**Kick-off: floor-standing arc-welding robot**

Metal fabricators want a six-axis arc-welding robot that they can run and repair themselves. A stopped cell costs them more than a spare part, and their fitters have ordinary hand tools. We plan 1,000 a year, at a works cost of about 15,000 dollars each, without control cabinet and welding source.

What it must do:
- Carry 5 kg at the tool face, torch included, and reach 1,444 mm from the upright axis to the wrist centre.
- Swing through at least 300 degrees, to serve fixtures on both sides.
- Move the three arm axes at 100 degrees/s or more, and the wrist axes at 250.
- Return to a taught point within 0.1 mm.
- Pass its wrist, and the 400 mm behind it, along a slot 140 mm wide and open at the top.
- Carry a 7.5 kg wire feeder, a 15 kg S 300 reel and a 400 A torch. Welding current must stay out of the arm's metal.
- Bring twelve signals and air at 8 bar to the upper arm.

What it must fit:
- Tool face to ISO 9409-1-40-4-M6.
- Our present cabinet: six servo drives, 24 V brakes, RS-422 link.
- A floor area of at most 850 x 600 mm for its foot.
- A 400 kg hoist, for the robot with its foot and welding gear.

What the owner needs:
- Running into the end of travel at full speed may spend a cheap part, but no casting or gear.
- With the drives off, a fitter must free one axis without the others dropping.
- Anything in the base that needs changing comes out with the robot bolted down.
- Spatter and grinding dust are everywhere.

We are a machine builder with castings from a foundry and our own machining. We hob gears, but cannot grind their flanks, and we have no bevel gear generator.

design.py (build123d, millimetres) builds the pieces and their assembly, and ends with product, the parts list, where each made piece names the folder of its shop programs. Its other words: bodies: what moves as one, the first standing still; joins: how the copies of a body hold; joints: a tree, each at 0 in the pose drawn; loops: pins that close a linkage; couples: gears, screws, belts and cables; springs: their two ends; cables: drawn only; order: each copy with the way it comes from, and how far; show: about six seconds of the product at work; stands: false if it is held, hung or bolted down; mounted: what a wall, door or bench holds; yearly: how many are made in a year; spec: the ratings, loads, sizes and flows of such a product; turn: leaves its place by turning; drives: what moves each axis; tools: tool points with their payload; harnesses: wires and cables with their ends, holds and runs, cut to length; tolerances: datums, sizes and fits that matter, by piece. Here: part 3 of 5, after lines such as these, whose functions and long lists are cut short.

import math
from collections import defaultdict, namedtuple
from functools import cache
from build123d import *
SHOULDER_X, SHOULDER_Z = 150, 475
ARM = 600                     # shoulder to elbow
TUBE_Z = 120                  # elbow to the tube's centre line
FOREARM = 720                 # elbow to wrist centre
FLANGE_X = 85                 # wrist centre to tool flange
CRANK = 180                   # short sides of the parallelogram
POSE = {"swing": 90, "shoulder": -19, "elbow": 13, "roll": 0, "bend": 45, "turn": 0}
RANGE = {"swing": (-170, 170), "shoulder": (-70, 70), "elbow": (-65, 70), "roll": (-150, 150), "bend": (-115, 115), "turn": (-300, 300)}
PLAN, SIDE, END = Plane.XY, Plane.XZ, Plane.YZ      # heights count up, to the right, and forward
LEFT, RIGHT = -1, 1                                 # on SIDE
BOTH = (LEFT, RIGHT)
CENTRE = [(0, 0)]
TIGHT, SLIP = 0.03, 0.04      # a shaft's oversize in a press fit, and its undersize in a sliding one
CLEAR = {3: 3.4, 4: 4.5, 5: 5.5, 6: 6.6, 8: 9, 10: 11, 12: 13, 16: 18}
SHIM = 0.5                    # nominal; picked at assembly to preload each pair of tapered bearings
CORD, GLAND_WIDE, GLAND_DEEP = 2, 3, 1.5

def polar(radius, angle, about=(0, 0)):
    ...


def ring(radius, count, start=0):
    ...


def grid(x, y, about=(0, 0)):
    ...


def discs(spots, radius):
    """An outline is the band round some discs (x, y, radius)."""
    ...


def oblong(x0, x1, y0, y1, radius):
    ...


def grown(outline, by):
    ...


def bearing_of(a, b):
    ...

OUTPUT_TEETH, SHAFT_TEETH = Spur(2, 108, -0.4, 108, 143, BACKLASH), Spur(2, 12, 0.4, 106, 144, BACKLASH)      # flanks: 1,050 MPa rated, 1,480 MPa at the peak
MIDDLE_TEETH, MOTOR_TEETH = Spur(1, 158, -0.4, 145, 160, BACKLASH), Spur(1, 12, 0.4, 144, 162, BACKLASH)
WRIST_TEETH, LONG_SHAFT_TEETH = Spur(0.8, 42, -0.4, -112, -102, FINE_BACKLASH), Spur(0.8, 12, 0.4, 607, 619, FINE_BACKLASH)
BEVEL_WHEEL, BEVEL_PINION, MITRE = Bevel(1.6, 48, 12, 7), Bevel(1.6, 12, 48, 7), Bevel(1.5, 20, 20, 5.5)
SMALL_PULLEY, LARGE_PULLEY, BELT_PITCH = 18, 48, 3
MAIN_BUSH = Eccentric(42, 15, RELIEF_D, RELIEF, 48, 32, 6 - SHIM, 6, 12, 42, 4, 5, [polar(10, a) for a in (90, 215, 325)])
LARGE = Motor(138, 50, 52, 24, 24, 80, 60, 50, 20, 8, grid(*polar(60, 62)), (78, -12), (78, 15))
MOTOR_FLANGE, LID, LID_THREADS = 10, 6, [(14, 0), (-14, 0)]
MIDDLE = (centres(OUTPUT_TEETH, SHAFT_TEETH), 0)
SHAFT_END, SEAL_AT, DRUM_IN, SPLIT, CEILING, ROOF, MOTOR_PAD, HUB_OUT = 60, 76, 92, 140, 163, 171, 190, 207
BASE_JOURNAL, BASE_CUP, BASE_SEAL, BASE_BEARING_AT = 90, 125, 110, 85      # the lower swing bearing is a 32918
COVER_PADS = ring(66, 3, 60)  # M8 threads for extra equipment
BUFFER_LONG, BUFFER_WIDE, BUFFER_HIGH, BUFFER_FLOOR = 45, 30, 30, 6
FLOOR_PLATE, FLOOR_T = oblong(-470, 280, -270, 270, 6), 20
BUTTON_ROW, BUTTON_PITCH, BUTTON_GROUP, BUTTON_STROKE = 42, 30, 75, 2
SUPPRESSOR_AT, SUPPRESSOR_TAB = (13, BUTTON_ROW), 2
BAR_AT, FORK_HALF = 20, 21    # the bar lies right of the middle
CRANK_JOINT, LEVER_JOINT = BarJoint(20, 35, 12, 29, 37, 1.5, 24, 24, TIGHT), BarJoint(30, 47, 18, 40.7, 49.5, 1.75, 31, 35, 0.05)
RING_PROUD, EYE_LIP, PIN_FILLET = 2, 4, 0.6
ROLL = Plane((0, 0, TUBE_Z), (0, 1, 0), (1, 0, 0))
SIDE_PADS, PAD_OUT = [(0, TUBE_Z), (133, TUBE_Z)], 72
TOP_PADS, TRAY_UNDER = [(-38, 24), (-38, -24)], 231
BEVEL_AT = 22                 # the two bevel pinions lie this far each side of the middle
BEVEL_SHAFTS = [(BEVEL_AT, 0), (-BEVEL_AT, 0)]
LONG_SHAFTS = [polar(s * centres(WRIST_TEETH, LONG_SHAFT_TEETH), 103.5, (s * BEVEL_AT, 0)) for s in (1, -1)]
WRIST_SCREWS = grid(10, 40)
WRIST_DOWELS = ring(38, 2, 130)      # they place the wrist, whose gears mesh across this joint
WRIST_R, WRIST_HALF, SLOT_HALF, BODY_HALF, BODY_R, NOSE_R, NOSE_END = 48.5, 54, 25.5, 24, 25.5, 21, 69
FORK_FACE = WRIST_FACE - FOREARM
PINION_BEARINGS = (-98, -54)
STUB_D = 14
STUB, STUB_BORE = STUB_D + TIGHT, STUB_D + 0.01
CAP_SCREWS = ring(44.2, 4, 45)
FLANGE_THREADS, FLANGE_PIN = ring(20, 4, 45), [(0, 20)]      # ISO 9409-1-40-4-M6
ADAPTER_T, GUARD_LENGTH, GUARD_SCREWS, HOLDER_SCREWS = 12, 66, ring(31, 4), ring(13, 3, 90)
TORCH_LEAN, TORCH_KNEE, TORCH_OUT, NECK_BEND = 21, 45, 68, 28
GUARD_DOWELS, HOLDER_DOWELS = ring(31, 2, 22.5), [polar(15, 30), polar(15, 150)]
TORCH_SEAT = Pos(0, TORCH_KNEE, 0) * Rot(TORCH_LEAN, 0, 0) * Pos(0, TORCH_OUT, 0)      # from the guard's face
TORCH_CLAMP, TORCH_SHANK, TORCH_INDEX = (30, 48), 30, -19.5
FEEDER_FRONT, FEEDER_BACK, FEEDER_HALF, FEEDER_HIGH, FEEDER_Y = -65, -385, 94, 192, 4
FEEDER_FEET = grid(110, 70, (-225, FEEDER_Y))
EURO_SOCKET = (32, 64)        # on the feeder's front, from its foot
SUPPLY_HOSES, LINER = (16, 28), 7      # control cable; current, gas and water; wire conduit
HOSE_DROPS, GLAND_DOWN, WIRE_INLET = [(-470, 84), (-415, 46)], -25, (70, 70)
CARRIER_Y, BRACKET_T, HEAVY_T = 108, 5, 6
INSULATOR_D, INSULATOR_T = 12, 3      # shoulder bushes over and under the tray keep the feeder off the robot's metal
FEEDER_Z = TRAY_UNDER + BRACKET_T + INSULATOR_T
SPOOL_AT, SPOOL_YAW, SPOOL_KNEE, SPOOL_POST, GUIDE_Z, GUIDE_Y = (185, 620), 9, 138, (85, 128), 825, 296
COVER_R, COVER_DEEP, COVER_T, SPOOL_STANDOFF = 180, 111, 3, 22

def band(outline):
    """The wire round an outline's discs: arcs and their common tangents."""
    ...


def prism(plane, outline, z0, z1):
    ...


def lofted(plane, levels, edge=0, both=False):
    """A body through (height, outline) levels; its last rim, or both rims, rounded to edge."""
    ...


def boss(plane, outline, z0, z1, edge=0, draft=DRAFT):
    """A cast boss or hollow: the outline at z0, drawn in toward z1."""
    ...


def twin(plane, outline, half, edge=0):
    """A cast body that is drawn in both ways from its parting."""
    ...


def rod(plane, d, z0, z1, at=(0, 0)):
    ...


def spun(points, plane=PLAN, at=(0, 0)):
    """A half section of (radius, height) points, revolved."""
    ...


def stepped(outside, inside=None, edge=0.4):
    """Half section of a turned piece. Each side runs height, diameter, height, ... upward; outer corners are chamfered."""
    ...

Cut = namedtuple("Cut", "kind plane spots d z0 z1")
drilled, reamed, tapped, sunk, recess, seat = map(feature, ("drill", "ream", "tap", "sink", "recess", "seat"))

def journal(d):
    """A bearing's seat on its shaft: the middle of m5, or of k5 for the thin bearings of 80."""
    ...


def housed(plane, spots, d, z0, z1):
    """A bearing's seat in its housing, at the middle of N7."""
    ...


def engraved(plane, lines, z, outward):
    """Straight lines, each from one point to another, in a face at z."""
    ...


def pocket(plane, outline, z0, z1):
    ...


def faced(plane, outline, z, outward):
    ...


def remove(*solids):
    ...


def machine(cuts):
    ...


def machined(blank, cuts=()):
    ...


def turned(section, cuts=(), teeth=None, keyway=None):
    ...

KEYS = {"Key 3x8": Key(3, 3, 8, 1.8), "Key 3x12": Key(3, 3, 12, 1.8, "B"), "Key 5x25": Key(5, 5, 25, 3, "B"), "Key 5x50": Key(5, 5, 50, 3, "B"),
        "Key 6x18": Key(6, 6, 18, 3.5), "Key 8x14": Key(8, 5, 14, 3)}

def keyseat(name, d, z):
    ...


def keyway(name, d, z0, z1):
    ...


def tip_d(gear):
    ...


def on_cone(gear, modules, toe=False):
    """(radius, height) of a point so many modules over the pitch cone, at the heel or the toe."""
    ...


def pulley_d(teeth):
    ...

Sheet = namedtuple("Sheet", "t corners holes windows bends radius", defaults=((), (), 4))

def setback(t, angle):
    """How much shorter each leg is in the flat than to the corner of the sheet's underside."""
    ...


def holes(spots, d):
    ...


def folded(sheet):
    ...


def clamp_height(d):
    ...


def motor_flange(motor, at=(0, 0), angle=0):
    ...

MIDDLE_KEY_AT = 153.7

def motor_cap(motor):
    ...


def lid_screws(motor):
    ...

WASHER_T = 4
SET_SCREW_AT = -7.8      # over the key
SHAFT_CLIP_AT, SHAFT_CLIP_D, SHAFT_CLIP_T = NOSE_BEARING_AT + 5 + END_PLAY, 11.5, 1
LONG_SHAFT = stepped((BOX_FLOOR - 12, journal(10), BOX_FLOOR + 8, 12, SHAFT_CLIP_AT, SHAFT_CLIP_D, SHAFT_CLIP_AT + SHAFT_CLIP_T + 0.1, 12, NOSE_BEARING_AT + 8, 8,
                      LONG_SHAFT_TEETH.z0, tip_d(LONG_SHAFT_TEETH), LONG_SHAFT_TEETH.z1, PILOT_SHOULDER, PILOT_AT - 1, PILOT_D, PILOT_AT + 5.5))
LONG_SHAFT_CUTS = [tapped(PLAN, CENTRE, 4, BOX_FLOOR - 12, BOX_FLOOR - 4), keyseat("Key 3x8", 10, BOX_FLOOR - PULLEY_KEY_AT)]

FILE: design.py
def make_wrist_shaft():
    return turned(LONG_SHAFT, LONG_SHAFT_CUTS, LONG_SHAFT_TEETH)


# ================================================================ wrist
# A nipple on top greases the spur gears; a plugged way on each side leads from a cast flat to a bevel pinion's teeth.
WRIST_NIPPLE = Plane((-108, 0, 49.7))
GREASE_WAYS, GREASE_FLAT = [Plane((-39, s * BEVEL_AT, 0), z_dir=(-10, s * 26, 25)).offset(33.5) for s in BOTH], 8

@cache
def wrist_fork_casting():
    limit, off = RANGE["bend"][1], NOSE_R + 1.2
    throat = (-off / math.sin(math.radians(limit)), 0)
    with BuildPart() as part:
        add(lofted(END, [(FORK_FACE - 6, oblong(-50, 50, -50, 50, 49.5)), (-75, oblong(-50, 50, -49, 49, 46)), (-8, oblong(-50, 50, -45, 45, 24))]))
        add(spun([(0, -WRIST_HALF - 3), (WRIST_R, -WRIST_HALF - 1.5), (WRIST_R + 1.1, 0), (WRIST_R, WRIST_HALF + 1.5), (0, WRIST_HALF + 3)], SIDE))
        add(twin(SIDE, oblong(FORK_FACE - 5.5, 80, -80, 80, 5), 60), mode=Mode.INTERSECT)
        slot = prism(SIDE, [throat, polar(90, -limit, throat), (70, -80), (70, 80), polar(90, limit, throat)], -SLOT_HALF, SLOT_HALF)
        remove(slot.fuse(rod(SIDE, 2 * BODY_R + 4, -SLOT_HALF, SLOT_HALF)))
        for s in BOTH:
            remove(boss(SIDE, discs(CENTRE, 38), s * 58, s * 32, 3))
            remove(*(boss(SIDE, oblong(-110, -68, z - 5.5, z + 5.5, 4.5), s * 54, s * 44.5, 1.5, draft=8) for z in (-7, 7)))
        for at in BEVEL_SHAFTS:
            remove(rod(END, 19, FORK_FACE - 7, -34, at))
        for s, way in zip(BOTH, GREASE_WAYS):      # each flat lies open both to the drill and along the mould's pull
            x, y, z = way.to_local_coords(way.origin + (0, s * 10, 0))
            remove(lofted(way, [(0, discs([(0, 0), (x / 20, y / 20)], GREASE_FLAT / 2)), (z, discs([(0, 0), (x, y)], GREASE_FLAT / 2 + 1))]))
    return part.part


WRIST_BOLT_SEAT = FORK_FACE + 16
FORK_CUTS = [faced(END, discs(CENTRE, 53), FORK_FACE - 2.5, -1), seat(END, CENTRE, 92, FORK_FACE - 2.5, FORK_FACE),
             pocket(END, discs(BEVEL_SHAFTS, 18.5) + discs(LONG_SHAFTS, 9), FORK_FACE, PINION_BEARINGS[0]),
             housed(END, BEVEL_SHAFTS, 26, PINION_BEARINGS[0], PINION_BEARINGS[1] + 8), recess(END, BEVEL_SHAFTS, 23, PINION_BEARINGS[1] + 8, -34), recess(END, BEVEL_SHAFTS, 20.5, -34, -31),
             housed(END, LONG_SHAFTS, 13, PINION_BEARINGS[0], PINION_BEARINGS[0] + 5), recess(END, LONG_SHAFTS, 11, PINION_BEARINGS[0] + 5, PINION_BEARINGS[0] + 7),
             tapped(END, CENTRE, 4, PINION_BEARINGS[0], PINION_BEARINGS[0] + 9), drilled(END, WRIST_SCREWS, CLEAR[6], FORK_FACE, WRIST_BOLT_SEAT + 1),
             recess(END, WRIST_SCREWS, 11, -34, WRIST_BOLT_SEAT), reamed(END, WRIST_DOWELS, 6, FORK_FACE, FORK_FACE + 9),
             engraved(END, [((SLOT_HALF, 0), (SLOT_HALF + 12, 0))], WRIST_R + 0.4, 1),
             *(cut for s in BOTH for cut in (faced(SIDE, discs(CENTRE, WRIST_R + 2), s * WRIST_HALF, s), seat(SIDE, CENTRE, 81, s * WRIST_HALF, s * 28.5),
                                             seat(SIDE, CENTRE, 37, s * 28.5, s * (SLOT_HALF - 1)), tapped(SIDE, CAP_SCREWS, 3, s * WRIST_HALF, s * (WRIST_HALF - 9))))]
FORK_DRILLED = [drilled(WRIST_NIPPLE, CENTRE, 5, 1, -27), tapped(WRIST_NIPPLE, CENTRE, 6, 1, -8),
                *(cut for plane in GREASE_WAYS for cut in (drilled(plane, CENTRE, 3, 0, -25), tapped(plane, CENTRE, 6, 0, -10)))]


def make_wrist_fork():
    return machined(wrist_fork_casting(), FORK_CUTS + FORK_DRILLED)


CAP_BEARINGS, CAP_OUT = (39, 46), 58
WRIST_CAP = stepped((CAP_BEARINGS[0], 81 - 0.02, WRIST_HALF, 2 * WRIST_R, CAP_OUT), (CAP_BEARINGS[0], 37 - 0.015, 53 + SHIM, 31, CAP_OUT))
WRIST_CAP_CUTS = [sunk(PLAN, CAP_SCREWS, 3, CAP_OUT, WRIST_HALF - 1)]


def make_wrist_cap():
    return turned(WRIST_CAP, WRIST_CAP_CUTS)


@cache
def centre_body_casting():
    with BuildPart() as part:
        add(twin(SIDE, discs(CENTRE, BODY_R), BODY_HALF + 2))
        add(spun([(0, 0), (NOSE_R, 0), (NOSE_R, NOSE_END + 1.5), (0, NOSE_END + 2.5)], END))
    return part.part


FLANGE_BEARINGS = (22, 54)
# A shim under the idler's bearing is picked to leave the hand no end play between the two caps' shoulders
IDLER_BEARING_AT, IDLER_SHIM = 17, 2
IDLER_FLOOR = IDLER_BEARING_AT - IDLER_SHIM      # the idler's seat opens into the mitres' room, so that no web is left between them
CENTRE_BODY_CUTS = [faced(SIDE, discs(CENTRE, 28), LEFT * BODY_HALF, LEFT), faced(SIDE, discs(CENTRE, 28), BODY_HALF, RIGHT),
                    seat(SIDE, CENTRE, 37.01, BODY_HALF, IDLER_FLOOR), recess(SIDE, CENTRE, 33, IDLER_FLOOR, 6), reamed(SIDE, CENTRE, STUB_D, 6, -BODY_HALF - 1),
                    engraved(SIDE, [((WRIST_R - 2, 0), (FLANGE_BEARINGS[1] + 8, 0))], LEFT * NOSE_R, LEFT),
                    faced(END, discs(CENTRE, 24), NOSE_END, 1), housed(END, CENTRE, 35, NOSE_END, FLANGE_BEARINGS[0]), recess(END, CENTRE, 32.5, FLANGE_BEARINGS[0], 9.5),
                    Cut("groove", END, CENTRE, 37, FLANGE_BEARINGS[1] + 11.6, FLANGE_BEARINGS[1] + 10)]
CENTRE_BODY_KEYWAY = keyway("Key 5x50", STUB_D, -6, BODY_HALF)


def make_centre_body():
    way = CENTRE_BODY_KEYWAY
    with BuildPart() as part:
        add(centre_body_casting())
        machine(CENTRE_BODY_CUTS)
        remove(prism(Plane.ZX, grid(way.to / 2, way.w / 2, (way.to / 2, 0)), way.z0, way.z1))
    return part.part


def bevel_head(gear, back):
    """Outline of a pinion's toothed head, from the axis at its toe round to its back face."""
    toe, heel = on_cone(gear, 0.8, toe=True), on_cone(gear, 0.8)
    foot = on_cone(gear, -1.2)
    return [(0, toe[1]), toe, heel, foot, (foot[0], back)]


WHEEL_END, WHEEL_TOE = 53 - BEVEL_AT, on_cone(BEVEL_WHEEL, 0.8, toe=True)
RUN_OUT = RUN_OUT_FROM, RUN_OUT_TO, RUN_OUT_FLOOR = 25.5, 31.5, 9.8      # a groove inside the teeth
WHEEL_START, WHEEL_JOURNAL = BODY_HALF + SHIM - BEVEL_AT, 25      # the journal swells to m5 on its shaft
BEVEL_WHEEL_SECTION = [(STUB_BORE / 2 + 0.4, WHEEL_START), (13.6, WHEEL_START), (14, WHEEL_START + 0.4), (14, WHEEL_TOE[1]), (RUN_OUT_FROM, WHEEL_TOE[1]), (RUN_OUT_FROM, RUN_OUT_FLOOR),
                       (RUN_OUT_TO, RUN_OUT_FLOOR), (RUN_OUT_TO, WHEEL_TOE[1]), WHEEL_TOE, on_cone(BEVEL_WHEEL, 0.8), (37.2, 15), (14, 15), (14, 17),
                       (WHEEL_JOURNAL / 2, 17), (WHEEL_JOURNAL / 2, WHEEL_END - 0.4), (12.1, WHEEL_END), (STUB_BORE / 2, WHEEL_END), (STUB_BORE / 2, WHEEL_START + 0.4)]
BEVEL_WHEEL_CUTS = [drilled(PLAN, ring(20, 2, 90), 6, 15, WHEEL_TOE[1] - 1)]      # for a puller's hooks
BEVEL_WHEEL_KEYWAY = keyway("Key 5x25", STUB_D, WHEEL_START, WHEEL_END)
PINION_SHOULDER = -PINION_BEARINGS[1] - 8 - SHIM
BEVEL_PINION_SECTION = [*bevel_head(BEVEL_PINION, 42), (7, 42), (7, PINION_SHOULDER), (journal(10) / 2, PINION_SHOULDER), (journal(10) / 2, 111.1), (4.6, 111.5), (0, 111.5)]
BEVEL_KEY_AT = 105.6
BEVEL_PINION_CUTS = [tapped(PLAN, CENTRE, 4, 111.5, 103.5), keyseat("Key 3x12", 10, BEVEL_KEY_AT)]
STUB_KEY_AT = 40.2
IDLER_MITRE = [*bevel_head(MITRE, IDLER_BEARING_AT), (journal(25) / 2, IDLER_BEARING_AT), (journal(25) / 2, 23.6), (12.1, BODY_HALF), (STUB / 2, BODY_HALF), (STUB / 2, 52.1), (6.6, 52.5), (0, 52.5)]
IDLER_MITRE_CUTS = [tapped(PLAN, CENTRE, 6, 52.5, 38), keyseat("Key 5x25", STUB_D, STUB_KEY_AT)]
# The tool flange is drawn onto a tight hexagon: 40 MPa on its flats at the peak torque, 160 MPa under the brake.
FLANGE_FLOOR, HEXAGON, FLANGE_WASHER_T = 74, 14, 5
FLANGE_MITRE = [*bevel_head(MITRE, 17), (11, 17), (11, FLANGE_BEARINGS[0] - SHIM), (journal(17) / 2, FLANGE_BEARINGS[0] - SHIM), (journal(17) / 2, 63),
                (8, 63.5), (8, 72.2), (6.7, 73.5), (0, 73.5)]
FLANGE_MITRE_CUTS = [tapped(PLAN, CENTRE, 8, 73.5, 56.5), Cut("rim", PLAN, discs(ring((HEXAGON + 0.02 - 2) / math.sqrt(3), 6), 6), 5, 73.5, 63.6)]
BEND_SHAFT = stepped((-9, 18, -6, STUB, 52.5))
BEND_KEY_AT = 27.7
BEND_SHAFT_CUTS = [tapped(PLAN, CENTRE, 6, 52.5, 38), keyseat("Key 5x50", STUB_D, BEND_KEY_AT)]
WRIST_GEAR_BORE = journal(10) - 0.02
WRIST_GEAR = stepped((WRIST_TEETH.z0, tip_d(WRIST_TEETH), WRIST_TEETH.z1, 15, PINION_BEARINGS[0]), (WRIST_TEETH.z0, WRIST_GEAR_BORE, PINION_BEARINGS[0]))
WRIST_GEAR_KEYWAY = keyway("Key 3x12", 10, WRIST_TEETH.z0, PINION_BEARINGS[0])


def between_bearings(bearings, width, bore, outside):
    return stepped((bearings[0] + width, outside, bearings[1]), (bearings[0] + width, bore, bearings[1]), edge=0.3)


# Spacers lie between the outer rings and sleeves of the same length between the inner rings, so that no screw pulls through the balls.
PINION_SPACER, PINION_SLEEVE = between_bearings(PINION_BEARINGS, 8, 21, 25.9), between_bearings(PINION_BEARINGS, 8, 10.2, 14)
FLANGE_SPACER, FLANGE_SLEEVE = between_bearings(FLANGE_BEARINGS, 10, 30, 34.9), between_bearings(FLANGE_BEARINGS, 10, 17.1, 22)
RETAINER_SHEET = Sheet(2, oblong(-13, 13, -8, 8, 3), [(0, 0, CLEAR[4])])
TOOL_FLANGE = stepped((64, 22, NOSE_END + 1, 50, FLANGE_X), (64, HEXAGON - 0.5, FLANGE_FLOOR, 25, FLANGE_X))      # ISO 9409-1-40-4-M6
TOOL_FLANGE_CUTS = [tapped(PLAN, FLANGE_THREADS, 6, FLANGE_X, FLANGE_X - 10.5), reamed(PLAN, FLANGE_PIN, 6, FLANGE_X, FLANGE_X - 8),
                    engraved(END, [((0, NOSE_END), (0, NOSE_END + 9))], 25, 1)]
FLANGE_WASHER = [(4.3, 0), (10.7, 0), (11, 0.3), (11, FLANGE_WASHER_T - 0.3), (10.7, FLANGE_WASHER_T), (9.04, FLANGE_WASHER_T), (4.3, 0.26)]


def make_bevel_wheel():
    return turned(BEVEL_WHEEL_SECTION, BEVEL_WHEEL_CUTS, BEVEL_WHEEL, BEVEL_WHEEL_KEYWAY)


def make_bevel_pinion():
    return turned(BEVEL_PINION_SECTION, BEVEL_PINION_CUTS, BEVEL_PINION)


def make_idler_mitre():
    return turned(IDLER_MITRE, IDLER_MITRE_CUTS, MITRE)


def make_flange_mitre():
    return turned(FLANGE_MITRE, FLANGE_MITRE_CUTS, MITRE)


def make_bend_shaft():
    return turned(BEND_SHAFT, BEND_SHAFT_CUTS)


def make_wrist_gear():
    return turned(WRIST_GEAR, teeth=WRIST_TEETH, keyway=WRIST_GEAR_KEYWAY)


def make_pinion_spacer():
    return turned(PINION_SPACER)


def make_flange_spacer():
    return turned(FLANGE_SPACER)


def make_pinion_sleeve():
    return turned(PINION_SLEEVE)


def make_flange_sleeve():
    return turned(FLANGE_SLEEVE)


def make_flange_washer():
    return turned(FLANGE_WASHER)


def make_bearing_retainer():
    return folded(RETAINER_SHEET)


def make_tool_flange():
    with BuildPart() as part:
        add(turned(TOOL_FLANGE, TOOL_FLANGE_CUTS))
        with BuildSketch():
            RegularPolygon(HEXAGON / 2, 6, major_radius=False)
        extrude(amount=FLANGE_X, mode=Mode.SUBTRACT)
    return part.part


# ================================================================ welding equipment
TORCH_ADAPTER = stepped((-4, 25 - SLIP, 0, 76, ADAPTER_T))      # insulates the torch; mates with ISO 9409-1-40-4-M6
TORCH_ADAPTER_CUTS = [recess(PLAN, FLANGE_THREADS, 13, ADAPTER_T, 4), drilled(PLAN, FLANGE_THREADS, CLEAR[6], 4, -1),
                      reamed(PLAN, FLANGE_PIN + GUARD_DOWELS, 6, ADAPTER_T, -1), tapped(PLAN, GUARD_SCREWS, 5, ADAPTER_T, -2)]
# The holder is dowelled to the guard. Its slit ring clamps the torch, whose index pin enters beside the bore. It lies on its side, the torch along y.
HOLDER_HALF, HOLDER_T, HOLDER_LEG, HOLDER_EAR, HOLDER_FILLET, PINCH_SEAT = 22, 12, (-47, -33), 32, 8.5, 11
HOLDER_FOOT = Plane((TORCH_SEAT * END.location).inverse())
PINCH_SCREW = [(23, sum(TORCH_CLAMP) / 2)]


def on_foot(along, up):
    return tuple(HOLDER_FOOT.from_local_coords((0, along, up)))[:2]


def over_foot(x, up):
    """The point at x that lies so far over the foot's sole."""
    x0, y0 = on_foot(0, up)
    return x, y0 - (x - x0) * math.tan(math.radians(TORCH_LEAN))


HOLDER_OUTLINE = discs([on_foot(-21, 2), on_foot(-21, HOLDER_T - 2), (HOLDER_LEG[0] + 2, TORCH_CLAMP[1] - 2), (HOLDER_EAR - 2, TORCH_CLAMP[1] - 2),
                        (HOLDER_EAR - 2, TORCH_CLAMP[0] + 2), over_foot(HOLDER_LEG[1] - 2, 2)], 2)
HOLDER_CUTS = [pocket(PLAN, discs([on_foot(-32, HOLDER_T + HOLDER_FILLET), over_foot(HOLDER_LEG[0] - HOLDER_FILLET, HOLDER_T + HOLDER_FILLET),
                                   (HOLDER_LEG[0] - HOLDER_FILLET, 56)], HOLDER_FILLET), -HOLDER_HALF, HOLDER_HALF + 0.4),
               pocket(PLAN, oblong(HOLDER_LEG[1], 45, -28, TORCH_CLAMP[0], HOLDER_FILLET), -HOLDER_HALF, HOLDER_HALF + 0.4),
               tapped(PLAN, PINCH_SCREW, 6, -HOLDER_HALF, 0), recess(PLAN, PINCH_SCREW, 11, HOLDER_HALF, PINCH_SEAT), drilled(PLAN, PINCH_SCREW, CLEAR[6], PINCH_SEAT, 1)]
RING_FROM, RING_TO = -TORCH_CLAMP[1], 0.5 - TORCH_CLAMP[0]
HOLDER_RING_CUTS = [Cut("rim", SIDE, grown([*discs([(0, 0), (-150, 0)], HOLDER_HALF + 0.3), *discs([(HOLDER_EAR - 4, 9), (HOLDER_EAR - 4, -9)], 4.3)], 12), 12, RING_FROM, RING_TO),
                    seat(SIDE, CENTRE, TORCH_SHANK, RING_FROM, RING_TO), pocket(SIDE, discs([(11, 0), (HOLDER_EAR + 3, 0)], 2.2), RING_FROM, RING_TO),
                    reamed(SIDE, [(TORCH_INDEX, 0)], 4, RING_FROM, RING_TO)]
HOLDER_DRILLED = [drilled(HOLDER_FOOT, HOLDER_SCREWS, CLEAR[6], 0, HOLDER_T + 1), reamed(HOLDER_FOOT, HOLDER_DOWELS, 6, 0, HOLDER_T + 1)]


def make_torch_adapter():
    return turned(TORCH_ADAPTER, TORCH_ADAPTER_CUTS)


def make_torch_holder():
    return machined(prism(PLAN, HOLDER_OUTLINE, -HOLDER_HALF, HOLDER_HALF), HOLDER_CUTS + HOLDER_RING_CUTS + HOLDER_DRILLED)


# The feeder's carrier: a side frame on the housing's pads, folded over into a tray. Its flat lies as SIDE does.
CARRIER_BEND = TRAY_UNDER + BRACKET_T - setback(BRACKET_T, 90)


def on_tray(x, y):
    return x, CARRIER_BEND - setback(BRACKET_T, 90) + CARRIER_Y + BRACKET_T - y


TRAY_END = -520
CARRIER_SHEET = Sheet(BRACKET_T, [(150, 100), (150, 138), (-20, 138), on_tray(-20, -92), on_tray(-390, -92), on_tray(TRAY_END, 20),
                                  on_tray(TRAY_END, 112), on_tray(-460, 112), on_tray(-430, 90), on_tray(-330, 90), (-330, CARRIER_BEND - 20), (-375, 125), (-375, 88), (-60, 88)],
                      holes([*SIDE_PADS, *(on_tray(*at) for at in TOP_PADS)], CLEAR[8] + 1) + holes([on_tray(*at) for at in FEEDER_FEET], INSULATOR_D + 0.4)
                      + [(*on_tray(*at), d + 10) for at, d in zip(HOSE_DROPS, SUPPLY_HOSES)],
                      [[(-300, 192, 10), (-338, 124, 10), (-245, 124, 10), (-245, 192, 10)], oblong(-205, -60, 114, 202, 10),
                       discs([on_tray(*at) for at in grid(75, 35, (-225, FEEDER_Y))], 15)],
                      [((-330, CARRIER_BEND), (-20, CARRIER_BEND), 90)], 6)
CARRIER_SPACER = stepped((PAD_OUT, 20, CARRIER_Y), (PAD_OUT, CLEAR[8], CARRIER_Y))


def make_feeder_carrier():
    return folded(CARRIER_SHEET)


def make_carrier_spacer():
    return turned(CARRIER_SPACER)


# The spool's bracket: a plate on the left cover's three pads, a post with a flag for the axle, and a finger for the wire guide.
SPOOL_PADS = [polar(math.hypot(*at), 225 + bearing_of((0, 0), at), (SHOULDER_X, SHOULDER_Z)) for at in COVER_PADS]
FINGER_BEND = GUIDE_Z - setback(HEAVY_T, -90)
FINGER_HOLE = (sum(SPOOL_POST) / 2, FINGER_BEND - setback(HEAVY_T, -90) + GUIDE_Y - HUB_OUT - HEAVY_T)
FLAG = (SPOOL_AT[1] - 45, SPOOL_AT[1] + 45)
SPOOL_SHEET = Sheet(HEAVY_T, [(68, 480), (155, 392), (185, 396), (218, 530), (200, 550), (SPOOL_POST[1], 550), (SPOOL_POST[1], FLAG[0]), (225, FLAG[0]), (225, FLAG[1]),
                                (SPOOL_POST[1], FLAG[1]), (SPOOL_POST[1], FINGER_HOLE[1] + 24), (SPOOL_POST[0], FINGER_HOLE[1] + 24), (SPOOL_POST[0], 720), (48, 600)],
                    [*holes(SPOOL_PADS + grid(13, 13, SPOOL_AT), CLEAR[8]), (*FINGER_HOLE, CLEAR[12])],
                    bends=[((SPOOL_KNEE, FLAG[1]), (SPOOL_KNEE, FLAG[0]), SPOOL_YAW), ((SPOOL_POST[0], FINGER_BEND), (SPOOL_POST[1], FINGER_BEND), -90)])
AXLE_SCREWS, REEL_AT, REEL_WIDE = grid(13, 13), COVER_T + 2, 103
SPOOL_BLOCK = stepped((-SPOOL_STANDOFF, 76, 0))
COVER_DOWEL = [(30, 0)]
SPOOL_BLOCK_CUTS = [tapped(PLAN, CENTRE, 10, 0, -SPOOL_STANDOFF - 3), tapped(PLAN, AXLE_SCREWS, 8, 0, -SPOOL_STANDOFF - 3), reamed(PLAN, COVER_DOWEL, 6, 0, COVER_T - 16)]
AXLE_PILOT, AXLE_END, AXLE_SEAT, DISC_SCREWS = 50, REEL_AT + REEL_WIDE + 0.3, 94, ring(17, 2)
# Takes a reel to EN ISO 544, S 300, whose own weight on it gives the drag against overrun
SPOOL_AXLE = stepped((0, AXLE_PILOT, COVER_T, 70, REEL_AT, 50, AXLE_END), (0, CLEAR[10], AXLE_SEAT, 18, AXLE_END))
SPOOL_AXLE_CUTS = [tapped(PLAN, DISC_SCREWS, 6, AXLE_END, AXLE_END - 13)]
DISC_SHEET = Sheet(2, discs(CENTRE, 36), holes(DISC_SCREWS, CLEAR[6]))


def make_spool_bracket():
    return folded(SPOOL_SHEET)


def make_spool_block():
    return turned(SPOOL_BLOCK, SPOOL_BLOCK_CUTS)


def make_spool_axle():
    return turned(SPOOL_AXLE, SPOOL_AXLE_CUTS)


def make_reel_disc():
    return folded(DISC_SHEET)


LID_SKIRT, LID_FILLET, SHUT_OFF = 22, COVER_T / 2, 3.5      # the mould's blades lean 3.5 degrees where they shut on its core
WIRE_SLOT = oblong(-95, 5, 32, 80, 8)


def make_spool_cover():
    """A moulded tub with a step near its floor, a bead for the lid, and a slot where the wire leaves."""
    r, t, rim = COVER_R - COVER_T, COVER_T, COVER_DEEP
    with BuildPart() as part:
        with BuildSketch(Plane.XZ) as section:
            Polygon((0, 0), (r - 6, 0), (r - 5.5, 26), (r - 2.5, 28), (r - 1.2, rim - 12), (r - 0.2, rim - 11), (r - 0.4, rim), (r - 0.8 - t, rim),
                    (r - 2.5 - t, 30), (r - 5.5 - t, 28), (r - 6 - t, t), (0, t), align=None)
            fillet(section.vertices().sort_by_distance((r, 0))[0], 7)
            fillet(section.vertices().sort_by_distance((r - 6 - t, t))[0], 4)
            fillet(section.vertices().sort_by_distance((r, rim))[0], LID_FILLET)
        revolve(axis=Axis.Z)
        machine(SPOOL_COVER_CUTS)
    return part.part


SPOOL_COVER_CUTS = [recess(PLAN, CENTRE, AXLE_PILOT + 0.4, 0, COVER_T + 1), drilled(PLAN, COVER_DOWEL, 6.3, 0, COVER_T + 1), pocket(SIDE, WIRE_SLOT, COVER_R, 135)]


# Eight barbs snap behind the tub's bead; each is moulded through a slit over it
LID_BARBS, LID_CATCH = [Plane((0, 0, 0), (*polar(1, a), 0), (*polar(1, a - 90), 0)) for a in range(0, 360, 45)], COVER_DEEP - 11.9
BARB_HALF = 6


def lid_slits():
    r, top = COVER_R - COVER_T, COVER_DEEP + COVER_T + 1
    lean = (top - LID_CATCH) * math.tan(math.radians(SHUT_OFF))
    ends = [Wire.make_polygon([(inner, z, -half), (outer, z, -half), (outer, z, half), (inner, z, half)])
            for inner, outer, half, z in ((r - 2, r + 0.3, BARB_HALF, LID_CATCH), (r - 2 - lean, r + 0.6, BARB_HALF + lean, top))]
    return [radial.location * Solid.make_loft(ends, ruled=True) for radial in LID_BARBS]


def make_spool_lid():
    r, t, top = COVER_R - COVER_T, COVER_T, COVER_DEEP + COVER_T
    with BuildPart() as part:
        with BuildSketch(Plane.XZ) as section:
            Polygon((0, COVER_DEEP + 4), (r - 22, COVER_DEEP + 3), (r - 8, COVER_DEEP), (r - 0.1, COVER_DEEP), (r + 0.1, COVER_DEEP - 11), (r + 0.3, top - LID_SKIRT),
                    (r + t + 0.3, top - LID_SKIRT), (r + t - 0.1, top), (r - 7.5, top), (r - 21.5, top + 3), (0, top + 4), align=None)
            fillet(section.vertices().sort_by_distance((r + t, top))[0], 4)
            fillet(section.vertices().sort_by_distance((r, COVER_DEEP))[0], LID_FILLET)
        revolve(axis=Axis.Z)
        for radial in LID_BARBS:
            add(prism(radial, [(r - 1, LID_CATCH), (r - 1, LID_CATCH - 2), (r + 0.5, LID_CATCH - 6), (r + 1, LID_CATCH - 6), (r + 1, LID_CATCH)], -BARB_HALF, BARB_HALF))
        remove(*lid_slits())
    return part.part


# ================================================================ bought parts
# Cap screws are of class 12.9. All screws go in with thread locker, the set screws in gearbox walls with thread sealant.
# Ball bearings and the bar's bearings are sealed. The three main gearboxes run in oil; the elbow's bearings and the roll and wrist gears are greased.
BEARINGS = {"Main bearing": ("tapered roller bearing 32914", 70, 100, 20, 490), "Taper bearing": ("tapered roller bearing 32004", 20, 42, 15, 100),
            "Base bearing": ("tapered roller bearing 32918", BASE_JOURNAL, BASE_CUP, OUTPUT_TEETH.z0 - BASE_BEARING_AT, 820), "Thin bearing": ("ball bearing 61816-2RS C3", 80, 100, 10, 150),
            "Bar bearing": ("sealed maintenance-free spherical plain bearing GE20-UK-2RS", *CRANK_JOINT[:3], 65),
            "Lever bearing": ("sealed maintenance-free spherical plain bearing GE30-UK-2RS", *LEVER_JOINT[:3], 150),
            "Shaft bearing": ("BEARING 6000", 10, 26, 8, 0), "Nose bearing": ("BEARING 6801", 12, 21, 5, 0), "Spring bearing": ("BEARING 6001", 12, 28, 8, 0),
            "Wrist bearing": ("BEARING 6805", 25, 37, 7, 0), "Flange bearing": ("BEARING 6003", 17, 35, 10, 0), "Pilot bearing": ("BEARING 686", 6, 13, 5, 0)}
SEALS = {"Gearbox seal": (70, 90, 10), "Base seal": (BASE_JOURNAL, BASE_SEAL, 8), "Tube seal": (85, 100, 9), "Roll seal": (120, 140, 12), "Wrist seal": (28, 37, 4), "Elbow seal": (26, 42, 7)}
SHIMS = {"Main shim": (92, 100), "Base shim": (115, BASE_CUP), "Middle shim": (MAIN_BUSH.stub, 45), "Elbow shim": (20, 28),
         "Wrist shim": (33, 37), "Mitre shim": (17, 22), "Pinion shim": (10, 14)}
HEADS = {"ISO4762": {3: (5.5, 3), 4: (7, 4), 5: (8.5, 5), 6: (10, 6), 8: (13, 8), 10: (16, 10)}, "ISO7380": {3: (5.7, 1.65), 4: (7.6, 2.2), 5: (9.5, 2.75), 6: (10.5, 3.3), 8: (14, 4.4)}}
SCREW_NAMES = {"ISO4762": "Cap screw", "ISO7380": "Button screw", "ISO10642": "Sunk screw", "ISO4017": "Bolt", "ISO4026": "Set screw"}


def make_ring(bore, outside, width, edge=0):
    return turned(stepped((0, outside, width), (0, bore, width), edge))


def make_shim(name):
    bore, outside = SHIMS[name]
    return make_ring(bore + 0.1, outside - 0.2, SHIM)


def make_hub_shim():
    return turned(stepped((0, 24, SHIM), (0, STUB_D + 0.1, SHIM), edge=0), keyway=keyway("Key 5x50", STUB_D, 0, SHIM))


def make_idler_shim():
    bore, outside = SHIMS["Wrist shim"]
    return make_ring(bore + 0.1, outside - 0.2, IDLER_SHIM)


def make_bearing(name, outer):
    _, bore, outside, width, _ = BEARINGS[name]
    split = bore + (0.45 if name == "Taper bearing" else 0.35 if bore > 60 else 0.32) * (outside - bore)
    return make_ring(split + 0.1, outside, width, 0.4) if outer else make_ring(bore, split, width, 0.4)


def make_spherical_bearing(joint, outer):
    with BuildPart() as part:
        if outer:
            Cylinder(joint.outside / 2, joint.wide)
            Sphere(joint.sphere / 2 + 0.03, mode=Mode.SUBTRACT)
        else:
            Sphere(joint.sphere / 2)
            Cylinder(joint.outside / 2, joint.wide + 2 * RING_PROUD, mode=Mode.INTERSECT)
            Cylinder(joint.bore / 2, joint.outside, mode=Mode.SUBTRACT)
    return part.part


def make_seal(name):
    shaft, bore, width = SEALS[name]
    r, out = shaft / 2, bore / 2
    return turned([(r + 1, 0), (out, 0), (out, width), (out - 1.5, width), (out - 1.5, 1.5), (r + 2, 1.5), (r + 2, width - 1), (r, width - 1), (r, width - 2)])


def make_o_ring(line):
    path = band(line)
    with BuildPart() as part:
        with BuildSketch(Plane(path @ 0, z_dir=path % 0)):
            Circle(CORD / 2)
        sweep(path=path)
    return part.part


def make_sealing_cap():
    return turned([(0, 8), (28, 8), (28, 0), (29.5, 0), (30, 0.5), (30, 10), (0, 10)])


def make_screw(standard, d, length):
    with BuildPart() as part:
        add(spun([(0, -length), (d * 0.38, -length), (d / 2, d * 0.12 - length), (d / 2, 0), (0, 0)]))
        top = 0
        if standard == "ISO4017":
            add(prism(PLAN, ring(0.866 * d, 6), 0, 0.625 * d))
            return part.part
        if standard == "ISO10642":
            add(spun([(0, -0.62 * d), (d / 2, -0.62 * d), (1.12 * d, 0), (0, 0)]))
        elif standard in HEADS:
            across, top = HEADS[standard][d]
            side, crown = (0.9, 0.45) if standard == "ISO4762" else (0.3, 0.28)
            add(spun([(0, 0), (across / 2, 0), (across / 2, side * top), (crown * across, top), (0, top)]))
        remove(prism(PLAN, ring(d * {"ISO4762": 0.45, "ISO4026": 0.29}.get(standard, 0.36), 6), top, top - 0.4 * d))
    return part.part


def make_thin_nut():
    with BuildPart() as part:
        add(prism(PLAN, ring(10.39, 6), 0, 6))
        add(spun(stepped((0, 21, 6), edge=1.5)), mode=Mode.INTERSECT)
        remove(rod(PLAN, 12, 0, 6))
    return part.part


def make_key(name):
    key = KEYS[name]
    run = (key.length - key.w) / 2
    outline = discs([(0, -run), (0, run)], key.w / 2) if key.form == "A" else grid(key.w / 2, key.length / 2)
    return machined(prism(END, outline, -key.sunk, key.h - key.sunk))


PIN_OVER = 0.01      # a hardened pin's oversize, m6


def make_dowel(d, length):
    return turned(stepped((0, d, length), edge=d / 10))


def make_diamond_pin(d, length):
    """Its head, ground to g6, keeps two lands, on y, and is relieved between them."""
    with BuildPart() as part:
        add(turned(stepped((0, d + PIN_OVER, length / 2 - 1, d - 1, length / 2, d - 0.01, length), edge=d / 15)))
        with BuildSketch(PLAN.offset(length / 2)):
            Circle(d)
            Polygon((0.42 * d, 0), (0, 0.72 * d), (-0.42 * d, 0), (0, -0.72 * d), align=None, mode=Mode.SUBTRACT)
        extrude(amount=length / 2, mode=Mode.SUBTRACT)
    return part.part


def make_circlip(joint):
    with BuildPart() as part:
        add(spun(stepped((0, joint.clip, joint.clip_t), (0, joint.outside - 4, joint.clip_t), edge=0)))
        remove(prism(PLAN, grid(5, 3, (joint.outside / 2, 0)), 0, joint.clip_t))
    return part.part


def make_shaft_circlip():
    with BuildPart() as part:
        add(make_ring(SHAFT_CLIP_D, 15, SHAFT_CLIP_T))
        remove(prism(PLAN, grid(3, 1, (SHAFT_CLIP_D / 2, 0)), 0, SHAFT_CLIP_T))
    return part.part


def make_oil_plug():
    with BuildPart() as part:
        add(spun(stepped((-10.5, 12, 0, 17, 4.5))))
        remove(prism(PLAN, ring(3.5, 6), 4.5, -2.5))
    return part.part


def make_breather():
    with BuildPart() as part:
        add(spun(stepped((-9, 12, 7, 15, 12), edge=0.8)))
        add(prism(PLAN, ring(9.8, 6), 0, 5))
    return part.part


def make_grease_nipple():
    with BuildPart() as part:
        add(spun([(0, -5.5), (3, -5.5), (3, 3), (2.2, 5.5), (3.25, 7.5), (3.25, 8.3), (2, 10), (0, 10)]))
        add(prism(PLAN, ring(4, 6), 0, 3))
    return part.part


def make_buffer():
    block = prism(PLAN, oblong(-BUFFER_WIDE / 2, BUFFER_WIDE / 2, -BUFFER_LONG / 2, BUFFER_LONG / 2, 2), 0, BUFFER_HIGH)
    return machined(block, [recess(PLAN, CENTRE, 11, BUFFER_HIGH, BUFFER_FLOOR), recess(PLAN, CENTRE, CLEAR[6], BUFFER_FLOOR, 0)])


def motor_bays(motor):
    """Heights at which the brake and the resolver sit in a motor's open end, and that end's bore."""
    return motor.length - 50, motor.length - 22, 2 * motor.body - 20


def socket_height(motor):
    return motor.length - motor.cap_length - 4


def make_stator(motor):
    brake_at, _, bay = motor_bays(motor)
    with BuildPart() as part:
        add(prism(PLAN, motor_flange(motor), 0, MOTOR_FLANGE))
        add(spun(stepped((-2.5, motor.spigot - 0.02, 1, 2 * motor.body, 30, 2 * motor.body - 2, motor.length - 55, 2 * motor.body, motor.length - 1))))
        remove(*(rod(PLAN, 5, MOTOR_FLANGE + 2, motor.length - motor.cap_length, at) for at in ring(motor.body, 4, 45)))      # flutes for its tie screws
        add(rod(PLAN, 2 * motor.body, 44, 70) & prism(PLAN, grid(motor.body / 3, motor.body, (0, -motor.body)), 0, 80))         # rating plate
        add(prism(PLAN, motor_cap(motor), motor.length - motor.cap_length, motor.length))
        add([rod(PLAN, d, socket_height(motor), motor.length - 1, at) for d, at in ((20, motor.power), (14, motor.signal))])
        remove(spun(stepped((-3, motor.shaft + 0.1, 18, motor.rotor + 1, brake_at - 12, motor.shaft + 0.1, brake_at, bay, motor.length), edge=0)))
        remove(*(rod(PLAN, CLEAR[motor.screw], 0, MOTOR_FLANGE, at) for at in motor.feet))
        remove(*(rod(PLAN, 3, motor.length - 9, motor.length, at) for at in lid_screws(motor)))
    return part.part


def make_rotor(motor):
    brake_at = motor_bays(motor)[0]
    nose = MOTOR_TEETH.z1 - MOTOR_PAD if motor == LARGE else -22
    with BuildPart() as part:
        add(spun(stepped((nose, motor.shaft, 18.1, motor.rotor, brake_at - 12.1, motor.shaft, motor.length - 4))))
        if motor == LARGE:
            remove(rod(PLAN, 10, nose, nose + 21), rod(PLAN, 4, nose + 21, nose + 36))
        else:
            machine([keyseat("Key 3x8", motor.shaft, SET_SCREW_AT)])
    return part.part


def make_brake(motor):
    at, top, bay = motor_bays(motor)
    return turned(stepped((at, bay, at + 18, bay - 8, at + 21, bay, top), (at, motor.shaft + 1, top)))


def make_resolver(motor):
    _, at, bay = motor_bays(motor)
    return turned(stepped((at, bay, at + 4, 37, at + 17), (at, motor.shaft + 1, at + 17)))


def make_belt(span):
    wheels = [(0, 0, pulley_d(LARGE_PULLEY) / 2), (span, 0, pulley_d(SMALL_PULLEY) / 2)]
    with BuildPart() as part:
        add(prism(PLAN, grown(wheels, 1.2), -12.2, -3.2))
        remove(prism(PLAN, wheels, -13, 0))
    return part.part

def make_clamp(d):
    """A cushioned cable clamp on an M6 stud; the bundle runs along x."""
    with BuildPart() as part:
        add(rod(END, d + 6, -6, 6))
        add(spun(stepped((-clamp_height(d) - 6, 6, -clamp_height(d), 10, -d / 2 - 1))))
        remove(rod(END, d, -7, 7))
    return part.part


def make_bush(d, hole, t):
    """A split strain-relief bush that snaps into a plate."""
    return turned([(d / 2, -3), (hole / 2 - 0.5, -3), (hole / 2 + 0.6, 0), (hole / 2, 0), (hole / 2, t), (hole / 2 + 3, t), (hole / 2 + 2, 9), (d / 2, 9)])


def make_power_socket():
    with BuildPart() as part:
        add(prism(PLAN, oblong(-47, 47, -21.5, 21.5, 4), 0, 4))
        add(prism(PLAN, oblong(-36.5, 36.5, -21, 21, 4), 4, 28))
        add(prism(PLAN, oblong(-32, 32, -17, 17, 4), -14, 0))
        remove(prism(PLAN, oblong(-33, 33, -17.5, 17.5, 2), 14, 28), *(rod(PLAN, CLEAR[4], 0, 4, at) for at in grid(41.5, 16)))
        add([rod(PLAN, 1.6, 14, 23, (7 * i, 5 * j + 2.5)) for i in range(-3, 4) for j in range(-3, 3)])
    return part.part


def make_signal_socket():
    with BuildPart() as part:
        add(prism(PLAN, oblong(-19, 19, -19, 19, 4), 0, 4))
        add(spun(stepped((-12, 20, 2, 23, 24))))
        remove(rod(PLAN, 19, 10, 24), *(rod(PLAN, CLEAR[4], 0, 4, at) for at in grid(14, 14)))
        add([rod(PLAN, 1, 10, 18, at) for at in ring(6.5, 9) + ring(2.5, 3)])
    return part.part


def make_user_socket():
    with BuildPart() as part:
        add(spun(stepped((-6, 12, 15))))
        add(prism(PLAN, ring(9.8, 6), 0, 4))
        remove(rod(PLAN, 9.5, 7, 15))
    return part.part


def make_air_union():
    with BuildPart() as part:
        add(spun(stepped((-10, 10, -6, 12, 12))))
        add(prism(PLAN, ring(9.8, 6), 0, 5))
        remove(rod(PLAN, 4, -10, 12))
    return part.part


def make_brake_button():
    """The switch, with a collar that guards its cap."""
    return turned([(0, -24), (7, -24), (7, -10), (8, -10), (8, 0), (11, 0), (11, 9.5), (10.5, 10), (8, 10), (8, 2), (4.05, 2), (4.05, -8), (0, -8)])


def make_brake_button_cap():
    return turned(stepped((-5, 8, 2 + BUTTON_STROKE, 15, 8)))


def make_brake_suppressor():
    with BuildPart() as part:
        add(prism(PLAN, oblong(-12, 6, -6, 6, 3), 0, SUPPRESSOR_TAB))
        add(boss(PLAN, oblong(-32, -6, -9, 9, 2), 0, 12, 1))
        remove(rod(PLAN, CLEAR[4], 0, SUPPRESSOR_TAB))
    return part.part


def make_battery():
    with BuildPart() as part:
        add(prism(PLAN, oblong(-42, 42, -10, 10, 4), 0, 4))
        add(boss(PLAN, oblong(-29, 29, -18, 18, 6), 0, 19, 3))
        remove(*(rod(PLAN, CLEAR[4], 0, 4, (x, 0)) for x in (-36, 36)))
    return part.part


GUARD_SOCKET, TORCH_LEAD = (-42, 0, 14), (-27, 0, -33)      # the guard's switch is plugged to the torch


def make_collision_guard():
    with BuildPart() as part:
        add(spun([(0, 0), (38, 0), (38, 26), (36, 27), (36, 31), (38, 32), (38, 42), (30, 52), (22, 54), (22, GUARD_LENGTH), (0, GUARD_LENGTH)]))
        machine([recess(PLAN, GUARD_SCREWS, 9.2, 60, 10), recess(PLAN, GUARD_SCREWS, CLEAR[5], 10, 0), recess(PLAN, HOLDER_SCREWS, 6, GUARD_LENGTH, GUARD_LENGTH - 14),
                 recess(PLAN, GUARD_DOWELS, 6, 0, 9), recess(PLAN, HOLDER_DOWELS, 6, GUARD_LENGTH, GUARD_LENGTH - 8)])
        add(rod(END, 9, -36, GUARD_SOCKET[0], GUARD_SOCKET[1:]))
    return part.part


TORCH_BACK, NECK_AT, NECK_STRAIGHT, NECK_R, NECK_TIP, NOZZLE = -70, 64, 20, 60, 58, 72
NUT_THREAD, NUT_FROM, NECK_COLLAR, NECK_KEY = 28, TORCH_CLAMP[1] + 2, NECK_AT + 4, grid(2, 2, (0, 9.5))      # the neck plugs in on a key, under a union nut
NECK_END = Pos(0, -NECK_R, NECK_AT + NECK_STRAIGHT) * Rot(NECK_BEND, 0, 0) * Pos(0, NECK_R, NECK_TIP)


def make_torch_body():
    with BuildPart() as part:
        add(spun(stepped((TORCH_BACK, 38, -60, 48, -46, 45, -20, 48, TORCH_CLAMP[0], TORCH_SHANK - 0.02, NUT_FROM - 1, NUT_THREAD, NECK_AT), edge=1)))
        add([rod(PLAN, 3.99, TORCH_CLAMP[0] - 1, TORCH_CLAMP[0] + 8, (0, TORCH_INDEX)), rod(END, 8, -20, TORCH_LEAD[0], TORCH_LEAD[1:])])
        remove(rod(PLAN, 18, NECK_AT - 26, NECK_AT), prism(PLAN, NECK_KEY, NECK_AT - 9, NECK_AT))
    return part.part


def make_torch_nut():
    return turned([(NUT_THREAD / 2, NUT_FROM), (18, NUT_FROM), (18, NECK_COLLAR), (13, NECK_COLLAR + 14), (9.2, NECK_COLLAR + 14), (9.2, NECK_COLLAR), (NUT_THREAD / 2, NECK_COLLAR)])


def make_torch_neck():
    knee = NECK_AT + NECK_STRAIGHT
    with BuildPart() as part:
        add(spun(stepped((NECK_AT - 25, 18, NECK_AT, 24, NECK_COLLAR, 18, knee), edge=0)))
        add(prism(PLAN, NECK_KEY, NECK_AT - 8, NECK_AT))
        add(Solid.revolve(Face(Pos(0, 0, knee) * band(discs(CENTRE, 9))), NECK_BEND, Axis((0, -NECK_R, knee), (1, 0, 0))))
        add(rod(Plane(NECK_END), 18, -NECK_TIP, 15))
        remove(rod(Plane(NECK_END), 6, 5, 15))
    return part.part


def make_gas_nozzle():
    return turned([(9, 0), (12.5, 0), (12.5, 52), (9.5, NOZZLE), (8, NOZZLE), (10.5, 52), (10.5, 15), (9, 15)])


def make_contact_tip():
    return turned([(0.6, 7), (3, 7), (3, 15), (5, 15), (5, 55), (2.5, NOZZLE), (0.6, NOZZLE)])


def make_wire_feeder():
    """A four-roll feeder in its hood, with a door on the left and the torch's Euro socket in front."""
    foot = oblong(FEEDER_BACK, FEEDER_FRONT, -FEEDER_HALF, FEEDER_HALF, 14)
    with BuildPart() as part:
        add(lofted(PLAN, [(0, foot), (140, foot), (FEEDER_HIGH, oblong(FEEDER_BACK + 45, FEEDER_FRONT - 30, 14 - FEEDER_HALF, FEEDER_HALF - 6, 14))], 10))
        add(prism(PLAN, grown(foot, 1.5), 132, 138))
        add(boss(SIDE, oblong(FEEDER_BACK + 25, FEEDER_FRONT - 25, 30, 124, 12), 1 - FEEDER_HALF, -FEEDER_HALF - 3, 2))
        add([boss(SIDE, oblong(x - 5, x + 5, 52, 116, 4), -FEEDER_HALF, -FEEDER_HALF - 5, 1.5) for x in range(FEEDER_BACK + 60, FEEDER_FRONT - 50, 40)])
        add(boss(SIDE, discs([((FEEDER_BACK + FEEDER_FRONT) / 2, 40)], 8), -FEEDER_HALF, -FEEDER_HALF - 11, 2))      # the door's knob
        remove(prism(END, oblong(-76, 76, 14, 122, 8), FEEDER_FRONT - 6, FEEDER_FRONT + 2))
        add(rod(END, 48, FEEDER_FRONT - 7, FEEDER_FRONT + 10, EURO_SOCKET))
        add([rod(END, 16, FEEDER_FRONT - 7, FEEDER_FRONT + 8, at) for at in (*WATER_PORTS, (62, 40), (-20, 105))])
        add(rod(END, LINER + 6, FEEDER_BACK - 14, FEEDER_BACK + 1, WIRE_INLET))
        for (x, y), d in zip(HOSE_DROPS, SUPPLY_HOSES):      # elbow glands, down through the tray
            add(rod(END, d, x, FEEDER_BACK + 10, (y - FEEDER_Y, 24)))
            add(spun(stepped((GLAND_DOWN, d + 6, 28 + d / 2), edge=2), at=(x, y - FEEDER_Y)))
        remove(*(rod(PLAN, 8, 0, 14, (x, y - FEEDER_Y)) for x, y in FEEDER_FEET))
    return part.part


WATER_PORTS = [(-58, 40), (-36, 36)]


def make_feeder_insulator():
    return turned(stepped((-2.3, INSULATOR_D, 0, 24, INSULATOR_T), (-2.3, 8.4, INSULATOR_T), edge=0))


def make_euro_plug():
    return turned([(24, 0), (28, 0), (28, 24), (24, 28), (19, 70), (0, 70), (0, 10), (24, 10)])


def make_wire_reel():
    """A full 15 kg reel."""
    return turned([(25.25, 0), (150, 0), (150, 4), (140, 4), (140, REEL_WIDE - 4), (150, REEL_WIDE - 4), (150, REEL_WIDE), (25.25, REEL_WIDE)])


def make_wire_guide():
    return turned(stepped((-62, 8, -18, 12, 0, 18, 25, 13, 70), (-62, 3, 70)))


# ================================================================ where everything stands, and in which order it goes in
ROBOT = Pos(0, 0, FLOOR_T) * Rot(0, 0, 180)
FRAME = ROBOT * Rot(0, 0, POSE["swing"])
LOWER = FRAME * Pos(SHOULDER_X, 0, SHOULDER_Z) * Rot(0, POSE["shoulder"], 0)
THROW = LOWER * Rot(0, POSE["elbow"], 0)
BAR = THROW * Pos(-CRANK, 0, 0) * Rot(0, -POSE["elbow"], 0) * SIDE.offset(BAR_AT).location
UPPER = LOWER * Pos(0, 0, ARM) * Rot(0, POSE["elbow"], 0)
CASE = UPPER * ROLL.location
TUBE = CASE * Rot(0, 0, POSE["roll"])
WRIST = UPPER * Pos(FOREARM, 0, TUBE_Z) * Rot(POSE["roll"], 0, 0)
HAND = WRIST * Rot(0, POSE["bend"], 0)
NOSE = HAND * END.location
TOOL = NOSE * Rot(0, 0, POSE["turn"])
HOLDER = TOOL * Pos(0, 0, FLANGE_X + ADAPTER_T + GUARD_LENGTH)
TORCH = HOLDER * TORCH_SEAT
FEEDER = UPPER * Pos(0, FEEDER_Y, FEEDER_Z)
OUT = {s: Plane((0, 0, 0), (1, 0, 0), (0, -s, 0)).location for s in BOTH}      # z points out to that side
FLIP = Rot(180, 0, 0)
KNEE_X = SPOOL_KNEE + setback(HEAVY_T, SPOOL_YAW)
SPOOL = (FRAME * Pos(KNEE_X, HUB_OUT + HEAVY_T, SPOOL_AT[1]) * Rot(0, 0, -SPOOL_YAW)
         * Pos(SPOOL_AT[0] + KNEE_X - 2 * SPOOL_KNEE, SPOOL_STANDOFF, 0) * OUT[LEFT])
WIRE_GUIDE = FRAME * Pos(FINGER_HOLE[0], GUIDE_Y, GUIDE_Z + HEAVY_T)

places, bodies, bought = defaultdict(list), defaultdict(list, base=[]), {}
joins, joints, couples, springs, loops, order = [], [], [], [], [], []


def point(place, *at):
    return [round(v, 4) for v in (place * Pos(*at or (0, 0, 0))).position]


def heading(place, *way):
    return [round(v, 6) for v in (place * Pos(*way or (0, 0, 1))).position - place.position]


def high(z):
    return Pos(0, 0, z)


def at_each(place, spots, z, way=1):
    return [place * Pos(x, y, z) * (FLIP if way < 0 else Location()) for x, y in spots]


def copy_of(name, body, place):
    places[name].append(place)
    bodies[body].append(f"{name}-{len(places[name])}")
    return bodies[body][-1]


def step(steps, copies, place, way, travel):
    """way is +1 or -1 along the place's z, or a direction in the place."""
    way = heading(place, *way) if isinstance(way, tuple) else heading(place, 0, 0, way)
    steps.append({"put": copies, **({"from": way, "travel": travel} if steps else {})})


def put(steps, name, body, where, way=1, travel=60, join=None, how="press"):
    where = where if isinstance(where, list) else [where]
    copies = [copy_of(name, body, place) for place in where]
    step(steps, copies, where[0], way, travel)
    joins.extend([copy, join, how] for copy in copies if join)
    return copies[0]


def put_group(steps, name, group, place, way=1, travel=100):
    order.append({"group": name, "steps": group})
    step(steps, ["@" + name], place, way, travel)


def by_path(steps, place, *moves):
    steps[-1] = {"put": steps[-1]["put"], "path": [heading(place, *move) for move in moves]}


def put_screws(steps, standard, d, length, body, where):
    name = f"{SCREW_NAMES[standard]} M{d}x{length}"
    bought[name] = {"bought": f"{standard} M{d}x{length}"}
    return put(steps, name, body, where, 1, length + 12)


def put_bearing(steps, name, place, shaft, housing, way=1, travel=60):
    """shaft and housing are each (body, copy); with no copy, that ring has a sliding seat."""
    rings = [copy_of(f"{name} {ring_name}", body, place) for ring_name, (body, _) in (("inner", shaft), ("outer", housing))]
    step(steps, rings, place, way, travel)
    joins.extend([copy, host, "press"] for copy, (_, host) in zip(rings, (shaft, housing)) if host)


def put_tapered(steps, bench, name, place, shaft, housing, way=1, travel=60):
    """A tapered bearing taken apart: its cup goes into the housing, and its cone is pressed onto the shaft on the bench."""
    put(steps, f"{name} outer", housing[0], place, way, travel, housing[1])
    put(bench, f"{name} inner", shaft[0], place, -way, 70, shaft[1])


def put_dowels(steps, body, place, spots, face, way, travel, host):
    """A round dowel places the mate and a diamond pin clocks it. Its lands lie across the line between the two, so their distance may stray."""
    first, second = (place * Pos(*at, face - way * 8) * Rot(0, 0, bearing_of(*spots)) * Rot(90 - 90 * way, 0, 0) for at in spots)
    put(steps, "Dowel", body, first, 1, travel, host)
    put(steps, "Diamond pin", body, second, 1, travel, host)


def put_key(steps, name, body, place, d, z):
    put(steps, name, body, place * Pos(d / 2, 0, z), (1, 0, 0), 8)


def put_end_washer(steps, body, place, name="End washer"):
    put(steps, name, body, place, 1, 20)
    put_screws(steps, "ISO10642", 6, 16, body, place * high(WASHER_T - 0.08))


def put_end_screw(steps, body, place):
    put(steps, "Wide washer M4", body, place, 1, 20)
    put_screws(steps, "ISO7380", 4, 8, body, place * high(1))


def next_copy(name):
    return f"{name}-{len(places[name]) + 1}"


LINKED = ("shoulder", "elbow", "bend", "turn")


def hinge(name, on, moves, place):
    travel = {"range": [end - POSE[name] for end in RANGE[name]]} if name in RANGE else {}
    if name in LINKED:
        travel["after"] = {other: 0 for other in LINKED if other != name}
    joints.append({"name": name, "type": "hinge", "on": on, "moves": moves, "at": point(place), "axis": heading(place), **travel})


def axis_of(name):
    return Vector(next(joint["axis"] for joint in joints if joint["name"] == name))


def geared(follower, driver, ratio, wheels, their_places):
    """Couples two hinges by a pair of gears, which turn against each other about their own z."""
    mine, other = (Vector(heading(place)) for place in their_places)
    sense = axis_of(follower).dot(mine) * axis_of(driver).dot(other) * (1 if mine.dot(other) < -0.5 else -1)
    couples.append({"follows": follower, "drive": driver, "ratio": math.copysign(ratio, sense), "between": wheels})


def meshed(place, gear, mate_place, mate):
    """The place turned about its z until the gear's teeth stand in the mate's gaps."""
    def toward(a, b):
        return bearing_of((0, 0), point(a.inverse() * b, 0, 0, 10))
    facing = -1 if Vector(heading(place)).dot(Vector(heading(mate_place))) < -0.5 else 1
    return place * Rot(0, 0, toward(place, mate_place) - (180 - facing * toward(mate_place, place) * mate.teeth) / gear.teeth)


MOTORS = {}      # axis: stator, rotor, place, size


def motor_unit(axis, motor, body, place, spin):
    """A motor with its brake and resolver, built aside; its back is still open."""
    size, steps = "Large" if motor == LARGE else "Small", []
    stator, rotor = copy_of(f"{size} stator", body, place), copy_of(f"{size} rotor", f"{axis} rotor", spin)
    step(steps, [stator, rotor], place, 1, 0)
    put(steps, f"{size} brake", body, place, 1, 60, stator)
    put(steps, f"{size} resolver", body, place, 1, 40, stator)
    hinge(f"{axis} rotor", body, f"{axis} rotor", place)
    MOTORS[axis] = stator, rotor, place, motor
    return steps, rotor


def put_motor_lid(steps, name, motor, body, place):
    put(steps, name, body, place * high(motor.length), 1, 20)
    put_screws(steps, "ISO10642", 3, 12, body, at_each(place, lid_screws(motor), motor.length + LID - 0.06))


# ---------------------------------------------------------------- the six axes and the parallelogram
hinge("swing", "base", "frame", ROBOT * high(200))
hinge("shoulder", "frame", "lower arm", LOWER * OUT[LEFT])
hinge("elbow", "lower arm", "upper arm", UPPER * OUT[LEFT])
hinge("roll", "upper arm", "tube", TUBE)
hinge("bend", "tube", "hand", WRIST * OUT[LEFT])
hinge("turn", "hand", "tool", NOSE * high(40))
hinge("crank", "frame", "crank", LOWER * OUT[LEFT] * high(-SPLIT))
hinge("bar", "upper arm", "bar", BAR * Pos(0, ARM, 0))
loops.append({"between": ["bar", "crank"], "at": point(BAR), "axis": heading(BAR)})


# ---------------------------------------------------------------- frame, gearboxes and base
def middle_stage(axis, box, wheel, wheel_at, joint):
    """The pinion shaft with its keyed wheel, built aside."""
    steps, body = [], f"{axis} middle"
    place = meshed(box * Pos(*MIDDLE), SHAFT_TEETH, wheel_at, OUTPUT_TEETH)
    shaft = put(steps, "Pinion shaft", body, place)
    put_key(steps, "Key 6x18", body, place, 20, MIDDLE_KEY_AT)
    middle = put(steps, "Middle wheel", body, place, 1, 50, shaft)
    hinge(body, "frame", body, place * high(SPLIT))
    geared(body, joint, OUTPUT_TEETH.teeth / SHAFT_TEETH.teeth, [shaft, wheel], [place, wheel_at])
    return steps, (body, shaft), middle, place


def put_train(steps, axis, train, stage, box, way):
    """The output wheel and the middle stage go in together, in mesh, as the cones of each reach behind the other's teeth."""
    put_group(train, f"{axis} middle stage", stage, box, (1, 0, 0), 90)
    put_group(steps, f"{axis} gears", train, box, way, 150)
